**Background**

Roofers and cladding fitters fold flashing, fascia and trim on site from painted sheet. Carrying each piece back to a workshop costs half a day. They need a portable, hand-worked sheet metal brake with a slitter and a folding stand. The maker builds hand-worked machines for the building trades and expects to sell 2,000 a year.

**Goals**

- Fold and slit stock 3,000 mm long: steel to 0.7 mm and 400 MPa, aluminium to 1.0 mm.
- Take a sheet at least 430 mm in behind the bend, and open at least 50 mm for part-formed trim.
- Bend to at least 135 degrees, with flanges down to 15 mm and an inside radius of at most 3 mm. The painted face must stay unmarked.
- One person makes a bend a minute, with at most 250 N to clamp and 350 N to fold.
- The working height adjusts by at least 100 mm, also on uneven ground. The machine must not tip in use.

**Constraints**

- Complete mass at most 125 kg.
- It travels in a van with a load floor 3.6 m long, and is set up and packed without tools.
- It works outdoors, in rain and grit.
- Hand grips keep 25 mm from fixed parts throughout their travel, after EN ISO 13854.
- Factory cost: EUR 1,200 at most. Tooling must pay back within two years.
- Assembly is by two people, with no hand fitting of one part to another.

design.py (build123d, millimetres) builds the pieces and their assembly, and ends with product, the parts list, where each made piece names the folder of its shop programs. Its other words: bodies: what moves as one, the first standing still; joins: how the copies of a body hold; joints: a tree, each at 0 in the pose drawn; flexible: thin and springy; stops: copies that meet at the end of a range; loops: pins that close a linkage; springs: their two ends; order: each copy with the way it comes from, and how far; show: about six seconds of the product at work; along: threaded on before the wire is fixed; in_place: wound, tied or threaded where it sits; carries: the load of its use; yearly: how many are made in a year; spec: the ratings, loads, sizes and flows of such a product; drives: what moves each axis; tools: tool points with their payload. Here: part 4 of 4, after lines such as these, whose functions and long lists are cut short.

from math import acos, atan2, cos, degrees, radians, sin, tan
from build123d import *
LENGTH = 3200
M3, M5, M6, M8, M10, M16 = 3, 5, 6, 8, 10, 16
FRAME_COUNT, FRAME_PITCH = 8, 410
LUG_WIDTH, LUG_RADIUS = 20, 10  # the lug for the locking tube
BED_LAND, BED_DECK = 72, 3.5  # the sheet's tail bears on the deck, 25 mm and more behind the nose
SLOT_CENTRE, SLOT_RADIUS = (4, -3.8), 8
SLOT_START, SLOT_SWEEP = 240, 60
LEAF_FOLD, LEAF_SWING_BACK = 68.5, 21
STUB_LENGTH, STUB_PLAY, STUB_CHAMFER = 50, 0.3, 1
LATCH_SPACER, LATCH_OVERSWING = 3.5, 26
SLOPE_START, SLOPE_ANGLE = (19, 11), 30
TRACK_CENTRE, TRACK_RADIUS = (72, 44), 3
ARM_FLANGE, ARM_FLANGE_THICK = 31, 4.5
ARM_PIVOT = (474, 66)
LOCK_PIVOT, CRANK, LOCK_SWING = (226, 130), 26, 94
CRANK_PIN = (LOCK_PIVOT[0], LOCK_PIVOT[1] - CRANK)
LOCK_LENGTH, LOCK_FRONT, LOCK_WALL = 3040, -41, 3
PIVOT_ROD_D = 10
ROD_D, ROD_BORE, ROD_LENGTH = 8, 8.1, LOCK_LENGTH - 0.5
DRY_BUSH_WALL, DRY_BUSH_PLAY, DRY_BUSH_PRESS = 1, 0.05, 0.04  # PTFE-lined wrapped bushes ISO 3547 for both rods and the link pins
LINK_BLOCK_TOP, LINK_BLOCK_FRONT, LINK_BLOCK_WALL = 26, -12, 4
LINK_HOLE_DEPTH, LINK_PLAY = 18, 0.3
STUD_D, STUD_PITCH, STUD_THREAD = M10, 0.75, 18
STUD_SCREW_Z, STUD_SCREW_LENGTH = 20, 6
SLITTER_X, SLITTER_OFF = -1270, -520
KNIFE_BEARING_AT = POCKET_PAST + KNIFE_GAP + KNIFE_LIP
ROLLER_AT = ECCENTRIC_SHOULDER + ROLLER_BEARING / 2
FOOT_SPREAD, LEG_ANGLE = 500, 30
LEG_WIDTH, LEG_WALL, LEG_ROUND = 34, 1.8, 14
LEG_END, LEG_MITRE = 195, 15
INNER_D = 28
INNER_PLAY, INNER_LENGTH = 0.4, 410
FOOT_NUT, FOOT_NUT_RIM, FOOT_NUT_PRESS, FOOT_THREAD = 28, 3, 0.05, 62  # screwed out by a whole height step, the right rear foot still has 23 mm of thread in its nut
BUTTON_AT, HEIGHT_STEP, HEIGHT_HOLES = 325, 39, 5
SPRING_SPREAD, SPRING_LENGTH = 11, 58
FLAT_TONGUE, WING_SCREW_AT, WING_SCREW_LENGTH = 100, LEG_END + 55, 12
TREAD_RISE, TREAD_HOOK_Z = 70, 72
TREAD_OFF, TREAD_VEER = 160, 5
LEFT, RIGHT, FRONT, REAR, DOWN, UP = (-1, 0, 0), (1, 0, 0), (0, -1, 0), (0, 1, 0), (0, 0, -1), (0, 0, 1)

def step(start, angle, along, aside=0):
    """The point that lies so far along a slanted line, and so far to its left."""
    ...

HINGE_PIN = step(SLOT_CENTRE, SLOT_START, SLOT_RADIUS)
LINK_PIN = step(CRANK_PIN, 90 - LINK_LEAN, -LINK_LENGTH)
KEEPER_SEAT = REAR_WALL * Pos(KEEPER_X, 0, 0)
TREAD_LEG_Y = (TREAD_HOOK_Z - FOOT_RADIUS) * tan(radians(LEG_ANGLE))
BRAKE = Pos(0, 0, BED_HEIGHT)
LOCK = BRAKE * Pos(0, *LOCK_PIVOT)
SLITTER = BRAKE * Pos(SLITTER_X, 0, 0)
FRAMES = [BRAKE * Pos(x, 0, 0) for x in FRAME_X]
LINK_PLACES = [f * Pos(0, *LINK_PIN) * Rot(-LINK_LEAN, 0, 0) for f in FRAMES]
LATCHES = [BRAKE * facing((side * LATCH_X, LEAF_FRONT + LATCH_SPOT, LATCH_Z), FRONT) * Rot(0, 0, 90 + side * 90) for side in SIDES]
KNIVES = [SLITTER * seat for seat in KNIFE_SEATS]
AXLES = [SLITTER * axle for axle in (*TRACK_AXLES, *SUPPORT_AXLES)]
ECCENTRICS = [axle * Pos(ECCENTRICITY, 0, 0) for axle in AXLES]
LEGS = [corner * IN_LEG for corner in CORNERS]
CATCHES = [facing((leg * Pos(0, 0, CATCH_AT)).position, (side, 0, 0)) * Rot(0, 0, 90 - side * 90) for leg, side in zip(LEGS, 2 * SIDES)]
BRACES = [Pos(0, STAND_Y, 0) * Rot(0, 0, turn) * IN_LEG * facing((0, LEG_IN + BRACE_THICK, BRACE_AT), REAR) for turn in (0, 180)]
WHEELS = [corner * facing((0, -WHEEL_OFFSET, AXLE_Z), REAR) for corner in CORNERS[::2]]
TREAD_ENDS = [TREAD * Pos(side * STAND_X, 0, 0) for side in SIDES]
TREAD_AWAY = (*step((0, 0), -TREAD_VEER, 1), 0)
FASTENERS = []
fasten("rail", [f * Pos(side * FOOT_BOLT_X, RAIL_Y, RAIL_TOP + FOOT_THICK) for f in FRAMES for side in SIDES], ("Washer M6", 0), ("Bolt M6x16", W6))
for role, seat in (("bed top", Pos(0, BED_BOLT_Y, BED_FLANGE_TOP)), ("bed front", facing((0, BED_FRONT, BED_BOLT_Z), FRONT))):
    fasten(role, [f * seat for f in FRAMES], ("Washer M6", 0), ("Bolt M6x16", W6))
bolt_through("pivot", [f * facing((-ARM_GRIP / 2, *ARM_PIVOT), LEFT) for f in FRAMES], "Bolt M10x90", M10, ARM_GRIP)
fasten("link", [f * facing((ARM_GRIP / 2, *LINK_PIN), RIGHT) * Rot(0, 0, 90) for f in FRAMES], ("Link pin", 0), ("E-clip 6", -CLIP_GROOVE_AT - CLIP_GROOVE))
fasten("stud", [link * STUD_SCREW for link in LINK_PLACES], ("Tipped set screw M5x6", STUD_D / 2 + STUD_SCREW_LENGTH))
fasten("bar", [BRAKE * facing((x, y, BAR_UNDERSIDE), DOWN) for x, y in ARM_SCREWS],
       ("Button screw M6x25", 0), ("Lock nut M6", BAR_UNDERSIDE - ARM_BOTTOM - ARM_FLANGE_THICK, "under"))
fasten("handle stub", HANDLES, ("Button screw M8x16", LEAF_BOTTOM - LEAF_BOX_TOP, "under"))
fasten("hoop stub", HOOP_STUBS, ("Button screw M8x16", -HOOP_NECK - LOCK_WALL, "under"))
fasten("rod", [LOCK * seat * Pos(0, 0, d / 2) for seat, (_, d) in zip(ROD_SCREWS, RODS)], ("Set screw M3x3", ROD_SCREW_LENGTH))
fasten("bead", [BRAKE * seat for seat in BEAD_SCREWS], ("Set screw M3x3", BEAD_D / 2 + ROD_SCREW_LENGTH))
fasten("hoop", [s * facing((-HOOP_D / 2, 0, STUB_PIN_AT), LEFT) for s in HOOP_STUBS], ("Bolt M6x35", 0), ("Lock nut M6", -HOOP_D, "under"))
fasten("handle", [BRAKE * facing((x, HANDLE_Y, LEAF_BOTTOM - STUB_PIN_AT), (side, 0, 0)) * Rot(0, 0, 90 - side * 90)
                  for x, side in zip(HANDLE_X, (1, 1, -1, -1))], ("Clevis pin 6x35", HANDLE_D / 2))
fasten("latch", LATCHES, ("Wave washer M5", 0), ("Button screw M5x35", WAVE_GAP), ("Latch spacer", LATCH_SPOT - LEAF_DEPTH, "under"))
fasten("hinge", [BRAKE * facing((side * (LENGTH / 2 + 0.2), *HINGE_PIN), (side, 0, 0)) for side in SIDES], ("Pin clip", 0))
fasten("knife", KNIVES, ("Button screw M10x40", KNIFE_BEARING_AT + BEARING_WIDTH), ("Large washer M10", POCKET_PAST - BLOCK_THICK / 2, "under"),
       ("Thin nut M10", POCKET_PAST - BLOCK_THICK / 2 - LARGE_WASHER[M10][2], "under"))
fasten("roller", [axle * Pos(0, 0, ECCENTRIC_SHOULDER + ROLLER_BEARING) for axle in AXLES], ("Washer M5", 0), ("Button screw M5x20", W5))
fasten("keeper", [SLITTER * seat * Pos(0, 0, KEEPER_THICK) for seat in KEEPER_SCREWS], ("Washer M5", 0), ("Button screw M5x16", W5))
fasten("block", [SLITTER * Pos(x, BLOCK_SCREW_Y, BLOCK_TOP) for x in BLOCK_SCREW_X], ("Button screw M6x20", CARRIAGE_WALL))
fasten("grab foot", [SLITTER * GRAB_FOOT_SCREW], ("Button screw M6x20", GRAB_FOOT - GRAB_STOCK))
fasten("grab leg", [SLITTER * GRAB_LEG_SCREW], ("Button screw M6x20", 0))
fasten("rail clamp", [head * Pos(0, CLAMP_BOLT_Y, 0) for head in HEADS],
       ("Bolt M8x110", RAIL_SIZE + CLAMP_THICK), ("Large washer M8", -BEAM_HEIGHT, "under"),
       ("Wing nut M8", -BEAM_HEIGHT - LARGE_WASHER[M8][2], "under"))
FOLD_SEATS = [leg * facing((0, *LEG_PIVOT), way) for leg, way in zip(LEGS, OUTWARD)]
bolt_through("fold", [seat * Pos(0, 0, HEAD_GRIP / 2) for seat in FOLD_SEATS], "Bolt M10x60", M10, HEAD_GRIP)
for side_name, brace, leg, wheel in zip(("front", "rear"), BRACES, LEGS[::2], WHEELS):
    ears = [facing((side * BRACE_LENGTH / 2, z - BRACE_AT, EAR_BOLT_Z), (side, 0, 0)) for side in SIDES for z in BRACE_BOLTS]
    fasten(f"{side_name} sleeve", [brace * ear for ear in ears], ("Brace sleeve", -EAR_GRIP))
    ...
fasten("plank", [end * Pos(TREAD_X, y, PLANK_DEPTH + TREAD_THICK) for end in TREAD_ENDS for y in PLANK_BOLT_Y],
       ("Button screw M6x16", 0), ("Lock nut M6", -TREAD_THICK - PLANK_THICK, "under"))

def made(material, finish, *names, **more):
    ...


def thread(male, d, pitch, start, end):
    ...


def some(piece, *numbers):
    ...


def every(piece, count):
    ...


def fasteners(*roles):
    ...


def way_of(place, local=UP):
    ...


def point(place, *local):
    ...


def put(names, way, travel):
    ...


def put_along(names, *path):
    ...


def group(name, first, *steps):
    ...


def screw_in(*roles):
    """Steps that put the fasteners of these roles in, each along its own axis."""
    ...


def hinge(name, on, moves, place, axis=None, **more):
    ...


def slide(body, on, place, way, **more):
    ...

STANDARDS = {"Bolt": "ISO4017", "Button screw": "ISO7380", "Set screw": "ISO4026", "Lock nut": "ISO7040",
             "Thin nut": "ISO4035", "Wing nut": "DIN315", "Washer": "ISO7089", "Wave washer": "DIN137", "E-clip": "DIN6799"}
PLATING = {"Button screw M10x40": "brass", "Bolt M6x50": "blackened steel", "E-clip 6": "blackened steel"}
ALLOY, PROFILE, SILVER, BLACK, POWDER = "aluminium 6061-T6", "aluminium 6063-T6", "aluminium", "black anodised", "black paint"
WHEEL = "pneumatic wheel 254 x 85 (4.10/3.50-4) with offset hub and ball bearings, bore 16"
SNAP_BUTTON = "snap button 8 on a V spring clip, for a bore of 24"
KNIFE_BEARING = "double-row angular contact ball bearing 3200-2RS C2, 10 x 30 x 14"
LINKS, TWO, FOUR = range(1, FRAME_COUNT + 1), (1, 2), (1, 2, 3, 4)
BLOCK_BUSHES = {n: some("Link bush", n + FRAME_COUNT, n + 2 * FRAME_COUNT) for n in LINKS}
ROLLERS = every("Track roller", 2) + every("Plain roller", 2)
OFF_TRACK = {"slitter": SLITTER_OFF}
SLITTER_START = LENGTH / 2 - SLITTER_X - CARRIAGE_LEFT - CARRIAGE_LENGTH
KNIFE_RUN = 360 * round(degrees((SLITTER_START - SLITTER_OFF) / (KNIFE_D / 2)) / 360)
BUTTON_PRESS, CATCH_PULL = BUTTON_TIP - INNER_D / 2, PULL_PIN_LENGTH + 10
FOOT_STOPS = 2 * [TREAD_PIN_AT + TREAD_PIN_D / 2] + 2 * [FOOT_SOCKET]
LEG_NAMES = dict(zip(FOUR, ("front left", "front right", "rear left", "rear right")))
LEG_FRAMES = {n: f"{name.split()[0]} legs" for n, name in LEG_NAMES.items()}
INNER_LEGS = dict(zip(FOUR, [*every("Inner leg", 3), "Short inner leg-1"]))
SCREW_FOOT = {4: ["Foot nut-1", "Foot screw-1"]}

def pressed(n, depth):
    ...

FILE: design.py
stand_order = [
    *[s for n, leg in zip(FOUR, LEGS) for s in (
        group(f"leg {n}", [f"Button spring-{n}", f"Snap button-{n}"], {**put(INNER_LEGS[n], way_of(leg, DOWN), 110), **pressed(n, 8)},
              *[put(part, way_of(leg, DOWN), 80) for part in SCREW_FOOT.get(n, [])],
              put(f"Foot-{n}", way_of(leg, DOWN), 40), {**put(f"Outer leg-{n}", way_of(leg), 240), **pressed(n, BUTTON_PRESS)}),
        put(f"@leg {n}", way_of(leg, FRONT), 60))],
    put(every("Tread pin", 2), way_of(LEGS[0], FRONT), 60),
    *[s for n in TWO for s in (
        group(f"head {n}", f"Stand beam-{n}", put(f"Gusset-{n}", RIGHT, 20), put(f"Gusset-{n + 2}", LEFT, 20), put(f"Bed hook-{n}", UP, 20),
              *[put(f"Stop strap-{m}", way_of(LEGS[m - 1], FRONT), 20) for m in (n, n + 2)],
              put(f"Beam plug-{n}", FRONT, 30), put(f"Beam plug-{n + 2}", REAR, 30)),
        put(f"@head {n}", UP, 150))],
    *screw_in("fold"),
    *[put(f"Pull pin-{n}", way_of(catch), CATCH_PULL) for n, catch in zip(FOUR, CATCHES)],
    *[{**s, "travel": 2 * LEG_WIDTH} for s in screw_in("front sleeve", "rear sleeve")],
    *[put(f"Brace-{n}", way_of(BRACES[n - 1]), 70) for n in TWO],
    *[put_along(s["put"], [s["travel"] * v for v in s["from"]], [70 * v for v in way_of(brace, DOWN)])
      for side, brace in zip(("front", "rear"), BRACES) for s in screw_in(f"{side} brace")],
    *[s for n in TWO for s in (group(f"wheel bracket {n}", f"Wheel bracket-{n}", put(f"Axle eye-{n}", way_of(WHEELS[n - 1]), 20)),
                               put(f"@wheel bracket {n}", way_of(LEGS[2 * n - 2], DOWN), FLAT_TONGUE + 10))], *screw_in("front bracket", "rear bracket"),
    *[put([f"Hub sleeve-{n}", f"Rim-{n}", f"Tyre-{n}"], way_of(WHEELS[n - 1]), 30) for n in TWO], *screw_in("front axle", "rear axle"),
    *[put_along(copy, (0, 30 * way, 0), (-150, 0, 0)) for side, way in (("front", -1), ("rear", 1)) for copy in fasteners(f"{side} axle nut")],
    group("foot plate", every("Tread hook", 2), put(every("Plank", 2), DOWN, 25), *screw_in("plank")), put("@foot plate", TREAD_AWAY, TREAD_OFF),
]
brake_order = group(
    "brake", "Rear rail-1", put("Rail cap-1", LEFT, 30), put("Rail cap-2", RIGHT, 30),
    put(every("C-frame", FRAME_COUNT), UP, 60), put(every("Lug bush", FRAME_COUNT), RIGHT, 40), *screw_in("rail"),
    put("Bed-1", FRONT, 40), *screw_in("bed front"), *[put_along(s["put"], (0, 0, 20), (0, 40, 0)) for s in screw_in("bed top")],
    put("Wear plate-1", RIGHT, LENGTH + 20),
    group("leaf", "Leaf-1", put("Contact strip-1", RIGHT, LENGTH + 60), *screw_in("bead"), put("Leaf cap-1", LEFT, 30), put("Leaf cap-2", RIGHT, 30),
          put(every("Handle stub", 4), DOWN, 50), put(every("Stub pin", 4), FRONT, 40),
          put_along(fasteners("handle stub"), (0, 0, 17), (0, 30, 0)), *screw_in("latch"), put(every("Leaf latch", 2), REAR, 15)),
    put("@leaf", (0, *step((0, 0), SLOT_START - SLOT_SWEEP, 1)), 40), put("Hinge pin-1", RIGHT, LENGTH + 20), *screw_in("hinge"),
    put(every("Pivot bush", FRAME_COUNT), RIGHT, 60), put(every("Left arm", FRAME_COUNT), LEFT, 40),
    put(every("Right arm", FRAME_COUNT), RIGHT, 40), *[{**s, "travel": s["travel"] + ARM_FLANGE} for s in screw_in("pivot")],
    group("clamp bar", "Clamp bar-1", put("Nose strip-1", RIGHT, LENGTH + 20), put("Rule-1", (0, *step((0, 0), SLOPE_ANGLE, 0, 1)), 10)),
    put("@clamp bar", FRONT, 170), *screw_in("bar"),
    *[s for n, link, screw in zip(LINKS, LINK_PLACES, fasteners("stud")) for s in (
        group(f"link {n}", f"Link block-{n}", *[put(bush, way, 30) for bush, way in zip(BLOCK_BUSHES[n], (LEFT, RIGHT))],
              put(f"Link stud-{n}", way_of(link), 20), put(screw, way_of(link, FRONT), 30),
              group(f"link head {n}", f"Link head-{n}", put(f"Link bush-{n}", RIGHT, 30)), put(f"@link head {n}", RIGHT, 30)),
        put_along(f"@link {n}", (0, -40, 0), (0, 0, 110)))],
    put(every("Link pin", FRAME_COUNT), RIGHT, 80), put(every("E-clip 6", FRAME_COUNT), FRONT, 20),
    group("locking tube", "Locking tube-1", put(every("Hoop stub", 4), UP, 50), *screw_in("hoop stub")),
    put("@locking tube", FRONT, 60), put(["Pivot rod-1", "Lock rod-1"], RIGHT, LOCK_LENGTH + 20), *screw_in("rod"),
    put("Left tube cap-1", LEFT, 30), put("Right tube cap-1", RIGHT, 30),
)
slitter_order = group(
    "slitter", "Carriage-1",
    *[s for n, name, axle in zip(FOUR, ROLLERS, AXLES) for s in (
        group(f"roller {n}", name, put([f"Inner ring 688-{n}", f"Outer ring 688-{n}"], way_of(axle), 20),
              put(f"Roller eccentric-{n}", way_of(axle, DOWN), 20)),
        put(f"@roller {n}", way_of(axle), 40))],
    *screw_in("roller"), put("Keeper-1", way_of(KEEPER_SEAT), 20), *screw_in("keeper"),
    group("cutter", "Knife block-1",
          *[s for n, seat in zip(TWO, KNIVES) for s in (
              put(f"Knife shim-{n}", way_of(seat), 20), put(f"Knife spacer-{n}", way_of(seat), 20),
              group(f"knife {n}", f"Knife-{n}", put([f"Inner ring 3200-{n}", f"Outer ring 3200-{n}"], way_of(seat), 20)),
              put(f"@knife {n}", way_of(seat), 20))],
          *screw_in("knife")),
    put("@cutter", FRONT, 60), *screw_in("block"), put("Slitter handle-1", UP, 60), *screw_in("grab foot"), put(fasteners("grab leg"), DOWN, 90),
)

product = {
    "name": "Portable sheet metal brake with slitter and folding stand",
    "yearly": 2000,
    "pieces": {
        **made("aluminium A380", SILVER, "C-frame"),
        **made(ALLOY, BLACK, "Leaf", "Clamp bar", "Carriage"),
        **made(ALLOY, SILVER, "Bed", "Rear rail", "Left arm", "Right arm", "Locking tube", "Link head", "Bending handle", "Brace sleeve",
               "Knife block", "Stand beam", "Gusset", "Stop strap", "Bed hook", "Rail clamp", "Inner leg", "Short inner leg"),
        **made(ALLOY, SILVER, "Foot nut", threads=[thread(False, M16, 2, [0, 0, 0], [0, 0, FOOT_NUT])]),
        **made("free-cutting steel 11SMnPb30", "zinc steel", "Foot screw", threads=[thread(True, M16, 2, [0, 0, 0], [0, 0, FOOT_THREAD])]),
        **made(PROFILE, SILVER, "Outer leg"),
        **made(ALLOY, "dark grey anodised", "Link block",
               threads=[thread(False, STUD_D, STUD_PITCH, [0, 0, LINK_BLOCK_TOP], [0, 0, LINK_BLOCK_TOP - LINK_HOLE_DEPTH + 1.5 * STUD_PITCH])]),
        **made("bolt steel 23MnB4", "zinc steel", "Link stud", threads=[thread(True, STUD_D, STUD_PITCH, [0, 0, 0], [0, 0, -STUD_THREAD])]),
        **made("cold-heading steel C10C", "zinc steel", "Link pin"),
        **made("stainless steel 304", "stainless steel", "Wear plate", "Nose strip", flexible=True),
        **made("stainless steel 304", "stainless steel", "Hinge pin", "Pivot rod", "Lock rod"),
        **made("free-cutting steel 11SMnPb30", "zinc steel", "Pivot bush", "Hoop stub", "Knife spacer", "Roller eccentric"),
        **made("alloy steel 42CrMo4", "zinc steel", "Handle stub"),
        **made("mild steel S235", "zinc steel", "Hoop"),
        **made("mild steel S235", POWDER, "Leaf latch", "Brace", "Tread hook"),
        **made("structural steel S355", POWDER, "Wheel bracket", "Axle eye", "Plank"),
        **made("tool steel D2", "steel", "Knife"),
        **made("aluminium A356", SILVER, "Slitter handle"),
        **made("acetal (POM)", "black plastic", "Track roller", "Plain roller", "Keeper"),
        **made("TPE", "black plastic", "Rail cap", "Leaf cap", "Left tube cap", "Right tube cap"),
        **made("TPU", "black rubber", "Contact strip"),
        **made("foam", "black rubber", "Hoop grip"),
        "Rule": {"bought": "self-adhesive steel measuring tape 13 x 3200", "material": "spring steel", "finish": "#e8e6dc paint", "grams": 95},
        **{f"{ring} ring 688": {"bought": "BEARING 688"} for ring in ("Inner", "Outer")},
        **{f"{ring} ring 3200": {"bought": KNIFE_BEARING, "material": "bearing steel 100Cr6", "finish": "steel", "grams": grams}
           for ring, grams in (("Inner", 13), ("Outer", 38))},
        **{name: {"bought": f"PTFE-lined wrapped bush ISO 3547 {d} x {d + 2 * DRY_BUSH_WALL} x {LUG_WIDTH}",
                  "material": "steel DC01", "finish": "zinc steel", "grams": grams}
           for name, d, grams in (("Lug bush", PIVOT_ROD_D, 5), ("Link bush", ROD_D, 4))},

        "Tipped set screw M5x6": {"bought": "set screw with brass tip M5 x 6", "material": "steel C45", "finish": "blackened steel", "grams": 0.7,
                                  "threads": [thread(True, M5, 0.8, [0, 0, 0], [0, 0, -STUD_SCREW_LENGTH])]},
        "Tyre": {"bought": WHEEL, "material": "rubber NR", "finish": "black rubber", "grams": 800},
        "Rim": {"bought": WHEEL, "material": "steel DC01", "finish": "#dfe4ec paint", "grams": 750},
        "Hub sleeve": {"bought": WHEEL, "material": "steel C45", "finish": "zinc steel", "grams": 150},
        "Foot": {"bought": "rubber ferrule for tube 28, round end", "material": "rubber", "finish": "black rubber", "grams": 25},
        "Button spring": {"bought": SNAP_BUTTON, "material": "spring steel", "finish": "zinc steel", "grams": 4, "flexible": True},
        "Snap button": {"bought": SNAP_BUTTON, "material": "steel C45", "finish": "zinc steel", "grams": 3},
        "Pull pin": {"bought": "ball detent pin with ring, 8 x 41 grip", "material": "steel C45", "finish": "zinc steel", "grams": 27},
        "Clevis pin 6x35": {"bought": "clevis pin ISO 2341 B 6 x 35", "material": "steel C45", "finish": "zinc steel", "grams": 9},
        "Tread pin": {"bought": "slotted spring pin ISO 8752 8 x 45", "material": "spring steel", "finish": "zinc steel", "grams": 10},
        "Stub pin": {"bought": "slotted spring pin ISO 8752 4 x 28", "material": "stainless spring steel 301", "finish": "stainless steel", "grams": 1.6},
        **{f"Large washer M{d}": {"bought": f"large washer ISO 7093 for M{d}", "material": "steel DC01", "finish": "zinc steel", "grams": grams}
           for d, grams in ((M6, 3), (M8, 6), (M10, 12))},
        "Knife shim": {"bought": "shim ring DIN 988 10 x 16 x 0.2", "material": "stainless steel 304", "finish": "stainless steel", "grams": 0.2},
        "Wing screw M6x12": {"bought": "wing screw DIN 316 M6 x 12", "material": "steel C45", "finish": "blackened steel", "grams": 11,
                             "threads": [thread(True, 6, 1, [0, 0, 0], [0, 0, -WING_SCREW_LENGTH])]},
        "Split ring": {"bought": "split cotter ring 25 x 1.2", "material": "spring steel", "finish": "zinc steel", "grams": 1},
        "Pin clip": {"bought": "push-on retaining clip for shaft 3", "material": "spring steel", "finish": "blackened steel", "grams": 0.2, "flexible": True},
        "Latch spacer": {"bought": "nylon spacer 5.3 x 10 x 3.5", "material": "PA6", "finish": "black plastic", "grams": 0.2},
        "Beam plug": {"bought": "ribbed insert for tube 40 x 35", "material": "LDPE", "finish": "grey plastic", "grams": 8},
        "Handle plug": {"bought": "ribbed insert for round tube 30", "material": "LDPE", "finish": "#c4c6ca plastic", "grams": 3, "flexible": True},
        **{piece: {"bought": f"{STANDARDS[kind]} {size}", "finish": PLATING.get(piece, "zinc steel")}
           for piece, *_ in FASTENERS for kind, _, size in [piece.rpartition(" ")] if kind in STANDARDS},
    },
    "bodies": {
        "frame": ["Bed-1"],
        "hinge pin": ["Hinge pin-1", *fasteners("hinge")],
        "leaf": ["Leaf-1", "Contact strip-1", *every("Leaf cap", 2), *every("Handle stub", 4), *every("Stub pin", 4),
                 *every("Bending handle", 4), *every("Handle plug", 4), *every("Split ring", 4), *fasteners("bead", "handle stub", "handle")],
        **{f"latch {n}": [f"Leaf latch-{n}", *fasteners("latch")[n - 1::2]] for n in TWO},
        "clamp": ["Clamp bar-1", "Nose strip-1", "Rule-1",
                  *[f"{piece}-{n}" for piece in ("Left arm", "Right arm", "Pivot bush") for n in LINKS], *fasteners("pivot", "link", "bar")],
        "locking tube": ["Locking tube-1", "Left tube cap-1", "Right tube cap-1", "Pivot rod-1", "Lock rod-1", *every("Hoop stub", 4),
                         *every("Hoop", 2), *every("Hoop grip", 2), *fasteners("hoop stub", "hoop", "rod")],
        # Link studs and roller eccentrics are turned to set them and then locked, and the screw foot is turned by hand; they have no joints here
        **{f"link {n}": [f"Link head-{n}", f"Link bush-{n}", f"Link block-{n}", *BLOCK_BUSHES[n], f"Link stud-{n}", screw]
           for n, screw in zip(LINKS, fasteners("stud"))},
        "slitter": ["Carriage-1", "Knife block-1", "Slitter handle-1", "Keeper-1", *every("Knife shim", 2), *every("Knife spacer", 2),
                    *every("Inner ring 3200", 2), *every("Roller eccentric", len(ROLLERS)), *every("Inner ring 688", len(ROLLERS)),
                    *fasteners("knife", "roller", "keeper", "block", "grab foot", "grab leg")],
        **{f"knife {n}": [f"Knife-{n}", f"Outer ring 3200-{n}"] for n in TWO},
        **{f"roller {n}": [name, f"Outer ring 688-{n}"] for n, name in enumerate(ROLLERS, 1)},
        **{f"{side} legs": [*some("Outer leg", 2 * n - 1, 2 * n), f"Brace-{n}", f"Wheel bracket-{n}", f"Axle eye-{n}", f"Hub sleeve-{n}",
                            *fasteners(f"{side} sleeve", f"{side} brace", f"{side} bracket", f"{side} axle", f"{side} axle nut")]
           for n, side in zip(TWO, ("front", "rear"))},
        **{f"wheel {n}": [f"Tyre-{n}", f"Rim-{n}"] for n in TWO},
        **{f"{name} foot": [INNER_LEGS[n], *SCREW_FOOT.get(n, []), f"Foot-{n}", f"Button spring-{n}", *every("Tread pin", 2)[n - 1:n]] for n, name in LEG_NAMES.items()},
        **{f"catch {n}": [f"Pull pin-{n}"] for n in FOUR},
        **{f"button {n}": [f"Snap button-{n}"] for n in FOUR},
        "foot plate": [*every("Tread hook", 2), *every("Plank", 2), *fasteners("plank")],
    },
    "joins": [
        ["Wear plate-1", "Bed-1", "crimp"], ["Nose strip-1", "Clamp bar-1", "crimp"],  # they spring on, and are crimped at their ends only
        ["Rule-1", "Clamp bar-1", "glue"],
        ["Foot nut-1", "Short inner leg-1", "press"],
        ["Left tube cap-1", "Locking tube-1", "press"], ["Right tube cap-1", "Locking tube-1", "press"],
        *[join for n in TWO for join in (
            [f"Rail cap-{n}", "Rear rail-1", "press"], [f"Leaf cap-{n}", "Leaf-1", "press"],
            [f"Pin clip-{n}", "Hinge pin-1", "press"], [f"Hoop grip-{n}", f"Hoop-{n}", "press"], [f"Tread pin-{n}", f"Inner leg-{n}", "press"],
            [f"Outer ring 3200-{n}", f"Knife-{n}", "press"], [f"Axle eye-{n}", f"Wheel bracket-{n}", "weld"],  # MAG fillet all round
            [f"Button screw M5x35-{n}", f"Leaf latch-{n}", "glue"])],  # a thread set with high-strength locker
        *[[bush, f"Link block-{n}", "press"] for n in LINKS for bush in BLOCK_BUSHES[n]],
        *[[f"{bush}-{n}", f"{seat}-{n}", "press"] for n in LINKS for bush, seat in (("Lug bush", "C-frame"), ("Link bush", "Link head"))],
        *[[f"Stub pin-{n}", other, "press"] for n in FOUR for other in ("Leaf-1", f"Handle stub-{n}")],
        *[[f"Outer ring 688-{n}", name, "press"] for n, name in enumerate(ROLLERS, 1)],
        *[[gusset, other, "weld"] for n in TWO for gusset in some("Gusset", n, n + 2)
          for other in (f"Stand beam-{n}", *some("Stop strap", n, n + 2))],  # TIG fillets
        *[[f"Bed hook-{n}", f"Stand beam-{n}", "weld"] for n in TWO],
        *[join for n, head in zip(FOUR, TWO + TWO) for join in (
            [f"Beam plug-{n}", f"Stand beam-{head}", "press"], [f"Foot-{n}", SCREW_FOOT.get(n, [INNER_LEGS[n]])[-1], "press"], [f"Handle plug-{n}", f"Bending handle-{n}", "press"])],
    ],
    "joints": [
        # The lock rests past centre at both ends: shut by the frames' spring, open by the hoops' weight, with 7 N m, or 5.5 with the slitter on
        hinge("lock", "frame", "locking tube", LOCK, LEFT, range=[0, LOCK_SWING]),
        hinge("clamp", "frame", "clamp", BRAKE * Pos(0, *ARM_PIVOT), LEFT),
        *[hinge(f"link {n}", "locking tube", f"link {n}", f * Pos(0, *CRANK_PIN), LEFT) for n, f in zip(LINKS, FRAMES)],
        # The sheet's pressure on the strip drives the pin along the bed's curved slots as the leaf turns; the strip takes flanges from 10 mm,
        # bends them up to 150 degrees, and ends flat over the nose, where it closes hems.
        # That one swing is two here, first about the slots' centre and then about the pin
        hinge("leaf lift", "frame", "hinge pin", BRAKE * Pos(0, *SLOT_CENTRE), LEFT, range=[0, SLOT_SWEEP], after=OFF_TRACK, holds_by="hand"),
        hinge("leaf fold", "hinge pin", "leaf", BRAKE * Pos(0, *HINGE_PIN), LEFT,
              range=[-LEAF_SWING_BACK, LEAF_FOLD], after={**OFF_TRACK, "leaf lift": SLOT_SWEEP}, holds_by="hand"),
        *[hinge(f"latch {n}", "leaf", f"latch {n}", latch, way,
                range=[-LATCH_OVERSWING, 180 + LATCH_OVERSWING], holds_by=[f"Wave washer M5-{n}", "Leaf-1"])
          for n, latch, way in zip(TWO, LATCHES, (REAR, FRONT))],
        slide("slitter", "clamp", SLITTER * Pos(0, *TRACK_CENTRE), RIGHT, range=[SLITTER_OFF, SLITTER_START], loose=True),
        *[hinge(f"knife {n}", "slitter", f"knife {n}", seat * Pos(0, 0, KNIFE_BEARING_AT)) for n, seat in zip(TWO, KNIVES)],
        *[hinge(f"roller {n}", "slitter", f"roller {n}", seat * Pos(0, 0, ROLLER_AT)) for n, seat in enumerate(ECCENTRICS, 1)],
        # The legs are folded or set with the stand picked up, before the brake is laid on it: the stand alone is lifted
        # The tyres take the left end as its feet go one step in, and it rolls; to fold it, or to stand it on the two lowest steps, the wheels pull out
        *[hinge(LEG_FRAMES[n], "frame", LEG_FRAMES[n], FOLD_SEATS[n - 1], way, range=[0, LEG_ANGLE], lifted=True,
                after={f"catch {m}": CATCH_PULL for m in (n, n + 1)}, holds_by=[f"Pull pin-{n}", f"Outer leg-{n}"])
          for n, way in ((1, RIGHT), (3, LEFT))],
        *[slide(f"catch {n}", "frame", catch, UP, range=[0, CATCH_PULL], comes_out=True) for n, catch in zip(FOUR, CATCHES)],
        hinge("wheel 1", "front legs", "wheel 1", WHEELS[0]),
        hinge("wheel 2", "rear legs", "wheel 2", WHEELS[1]),
        *[slide(f"{name} foot", LEG_FRAMES[n], LEGS[n - 1] * Pos(0, 0, BUTTON_AT), DOWN,
                range=[FOOT_STOPS[n - 1] - LEG_END, INNER_LENGTH - LEG_END], lifted=True, comes_out=True,
                after={f"button {n}": BUTTON_PRESS}, holds_by=[f"Snap button-{n}", f"Outer leg-{n}"]) for n, name in LEG_NAMES.items()],
        *[slide(f"button {n}", f"{name} foot", LEGS[n - 1] * Pos(0, -INNER_D / 2, BUTTON_AT), REAR,
                range=[0, BUTTON_PRESS], holds_by=[f"Button spring-{n}", f"Snap button-{n}"])
          for n, name in LEG_NAMES.items()],
        # Its hooks take both front legs, and can also be pushed up them; only the way off is given
        slide("foot plate", "front left foot", TREAD_ENDS[0] * Pos(0, TREAD_LEG_Y, TREAD_HOOK_Z), TREAD_AWAY, range=[0, TREAD_OFF], loose=True),
    ],
    "springs": [{"copy": f"Button spring-{n}", "from": [f"{LEG_NAMES[n]} foot", point(leg, 0, SPRING_SPREAD, BUTTON_AT)],
                 "to": [f"button {n}", point(leg, 0, -SPRING_SPREAD, BUTTON_AT)]} for n, leg in zip(FOUR, LEGS)],
    "loops": [{"between": [f"link {n}", "clamp"], "at": point(f, 0, *LINK_PIN), "axis": list(LEFT)} for n, f in zip(LINKS, FRAMES)],
    "stops": [
        {"joint": "lock", "at": 0, "between": ["Locking tube-1", "C-frame-1"]},
        {"joint": "lock", "at": LOCK_SWING, "between": ["Locking tube-1", "C-frame-1"]},
        {"joint": "leaf lift", "at": 0, "between": ["Hinge pin-1", "Bed-1"]},
        {"joint": "leaf lift", "at": SLOT_SWEEP, "between": ["Hinge pin-1", "Bed-1"]},
        {"joint": "front legs", "at": 0, "between": ["Outer leg-1", "Stop strap-1"]},
        {"joint": "front legs", "at": LEG_ANGLE, "between": ["Outer leg-1", "Stand beam-1"]},
        {"joint": "rear legs", "at": 0, "between": ["Outer leg-3", "Stop strap-3"]},
        {"joint": "rear legs", "at": LEG_ANGLE, "between": ["Outer leg-3", "Stand beam-1"]},
    ],
    "drives": [],  # all is worked by hand
    "tools": [{"on": "Wear plate-1", "at": point(BRAKE, 0, BED_LAND / 2, 0), "payload_kg": 11}],  # a steel sheet 3200 x 610 x 0.7
    "carries": [{"on": every("Plank", 2), "newtons": 1000}],
    "order": [
        *stand_order, brake_order, put_along("@brake", (0, -20, 0), (0, 0, 80)),
        put(every("Rail clamp", 2), UP, 70), *screw_in("rail clamp"),
        *[s for n in TWO for s in (group(f"hoop {n}", f"Hoop-{n}", {"put": [f"Hoop grip-{n}"], "along": f"Hoop-{n}"}), put(f"@hoop {n}", UP, 80))],
        *screw_in("hoop"),
        put_along(every("Bending handle", 4), (0, 0, -STUB_LENGTH - 1), (0, -80, 0)), put(every("Handle plug", 4), DOWN, 20),
        *screw_in("handle"), {"put": every("Split ring", 4), "in_place": "opened"},
        slitter_order, put("@slitter", LEFT, -SLITTER_OFF),
    ],
    "show": [
        {"move": {"lock": LOCK_SWING}, "seconds": 0.8},
        {"move": {"lock": 0}, "seconds": 0.8},
        {"move": {"slitter": SLITTER_START}, "seconds": 1},
        {"move": {"slitter": SLITTER_OFF, "knife 1": KNIFE_RUN, "knife 2": KNIFE_RUN}, "seconds": 1.5},
        {"move": {"leaf lift": SLOT_SWEEP}, "seconds": 0.6},
        {"move": {"leaf fold": LEAF_FOLD}, "seconds": 0.6},
        {"move": {"leaf fold": 0}, "seconds": 0.5},
        {"move": {"leaf lift": 0}, "seconds": 0.4},
        {"move": {"slitter": 0}, "seconds": 0.4},
    ],
    "spec": {
        "size": [3280, 1195, 1466],
        "work": [{"drive": "lock", "by": "arm", "out": "clamp", "travel": 7.5}],  # the nose opens by 62 mm as drawn, and by 60 at the rated setting
        "loads": [{"joint": "leaf fold", "newton_metres": 160}, {"joint": "lock", "newtons": 280},
                  {"on": "Slitter handle-1", "newtons": 80, "way": list(LEFT)}],
        "mates": [[f"Knife-{n}", "housing seat 6200"] for n in TWO],  # a 3200 takes the seat of a 6200, 5 mm deeper
        "grams": 117000,
    },
}
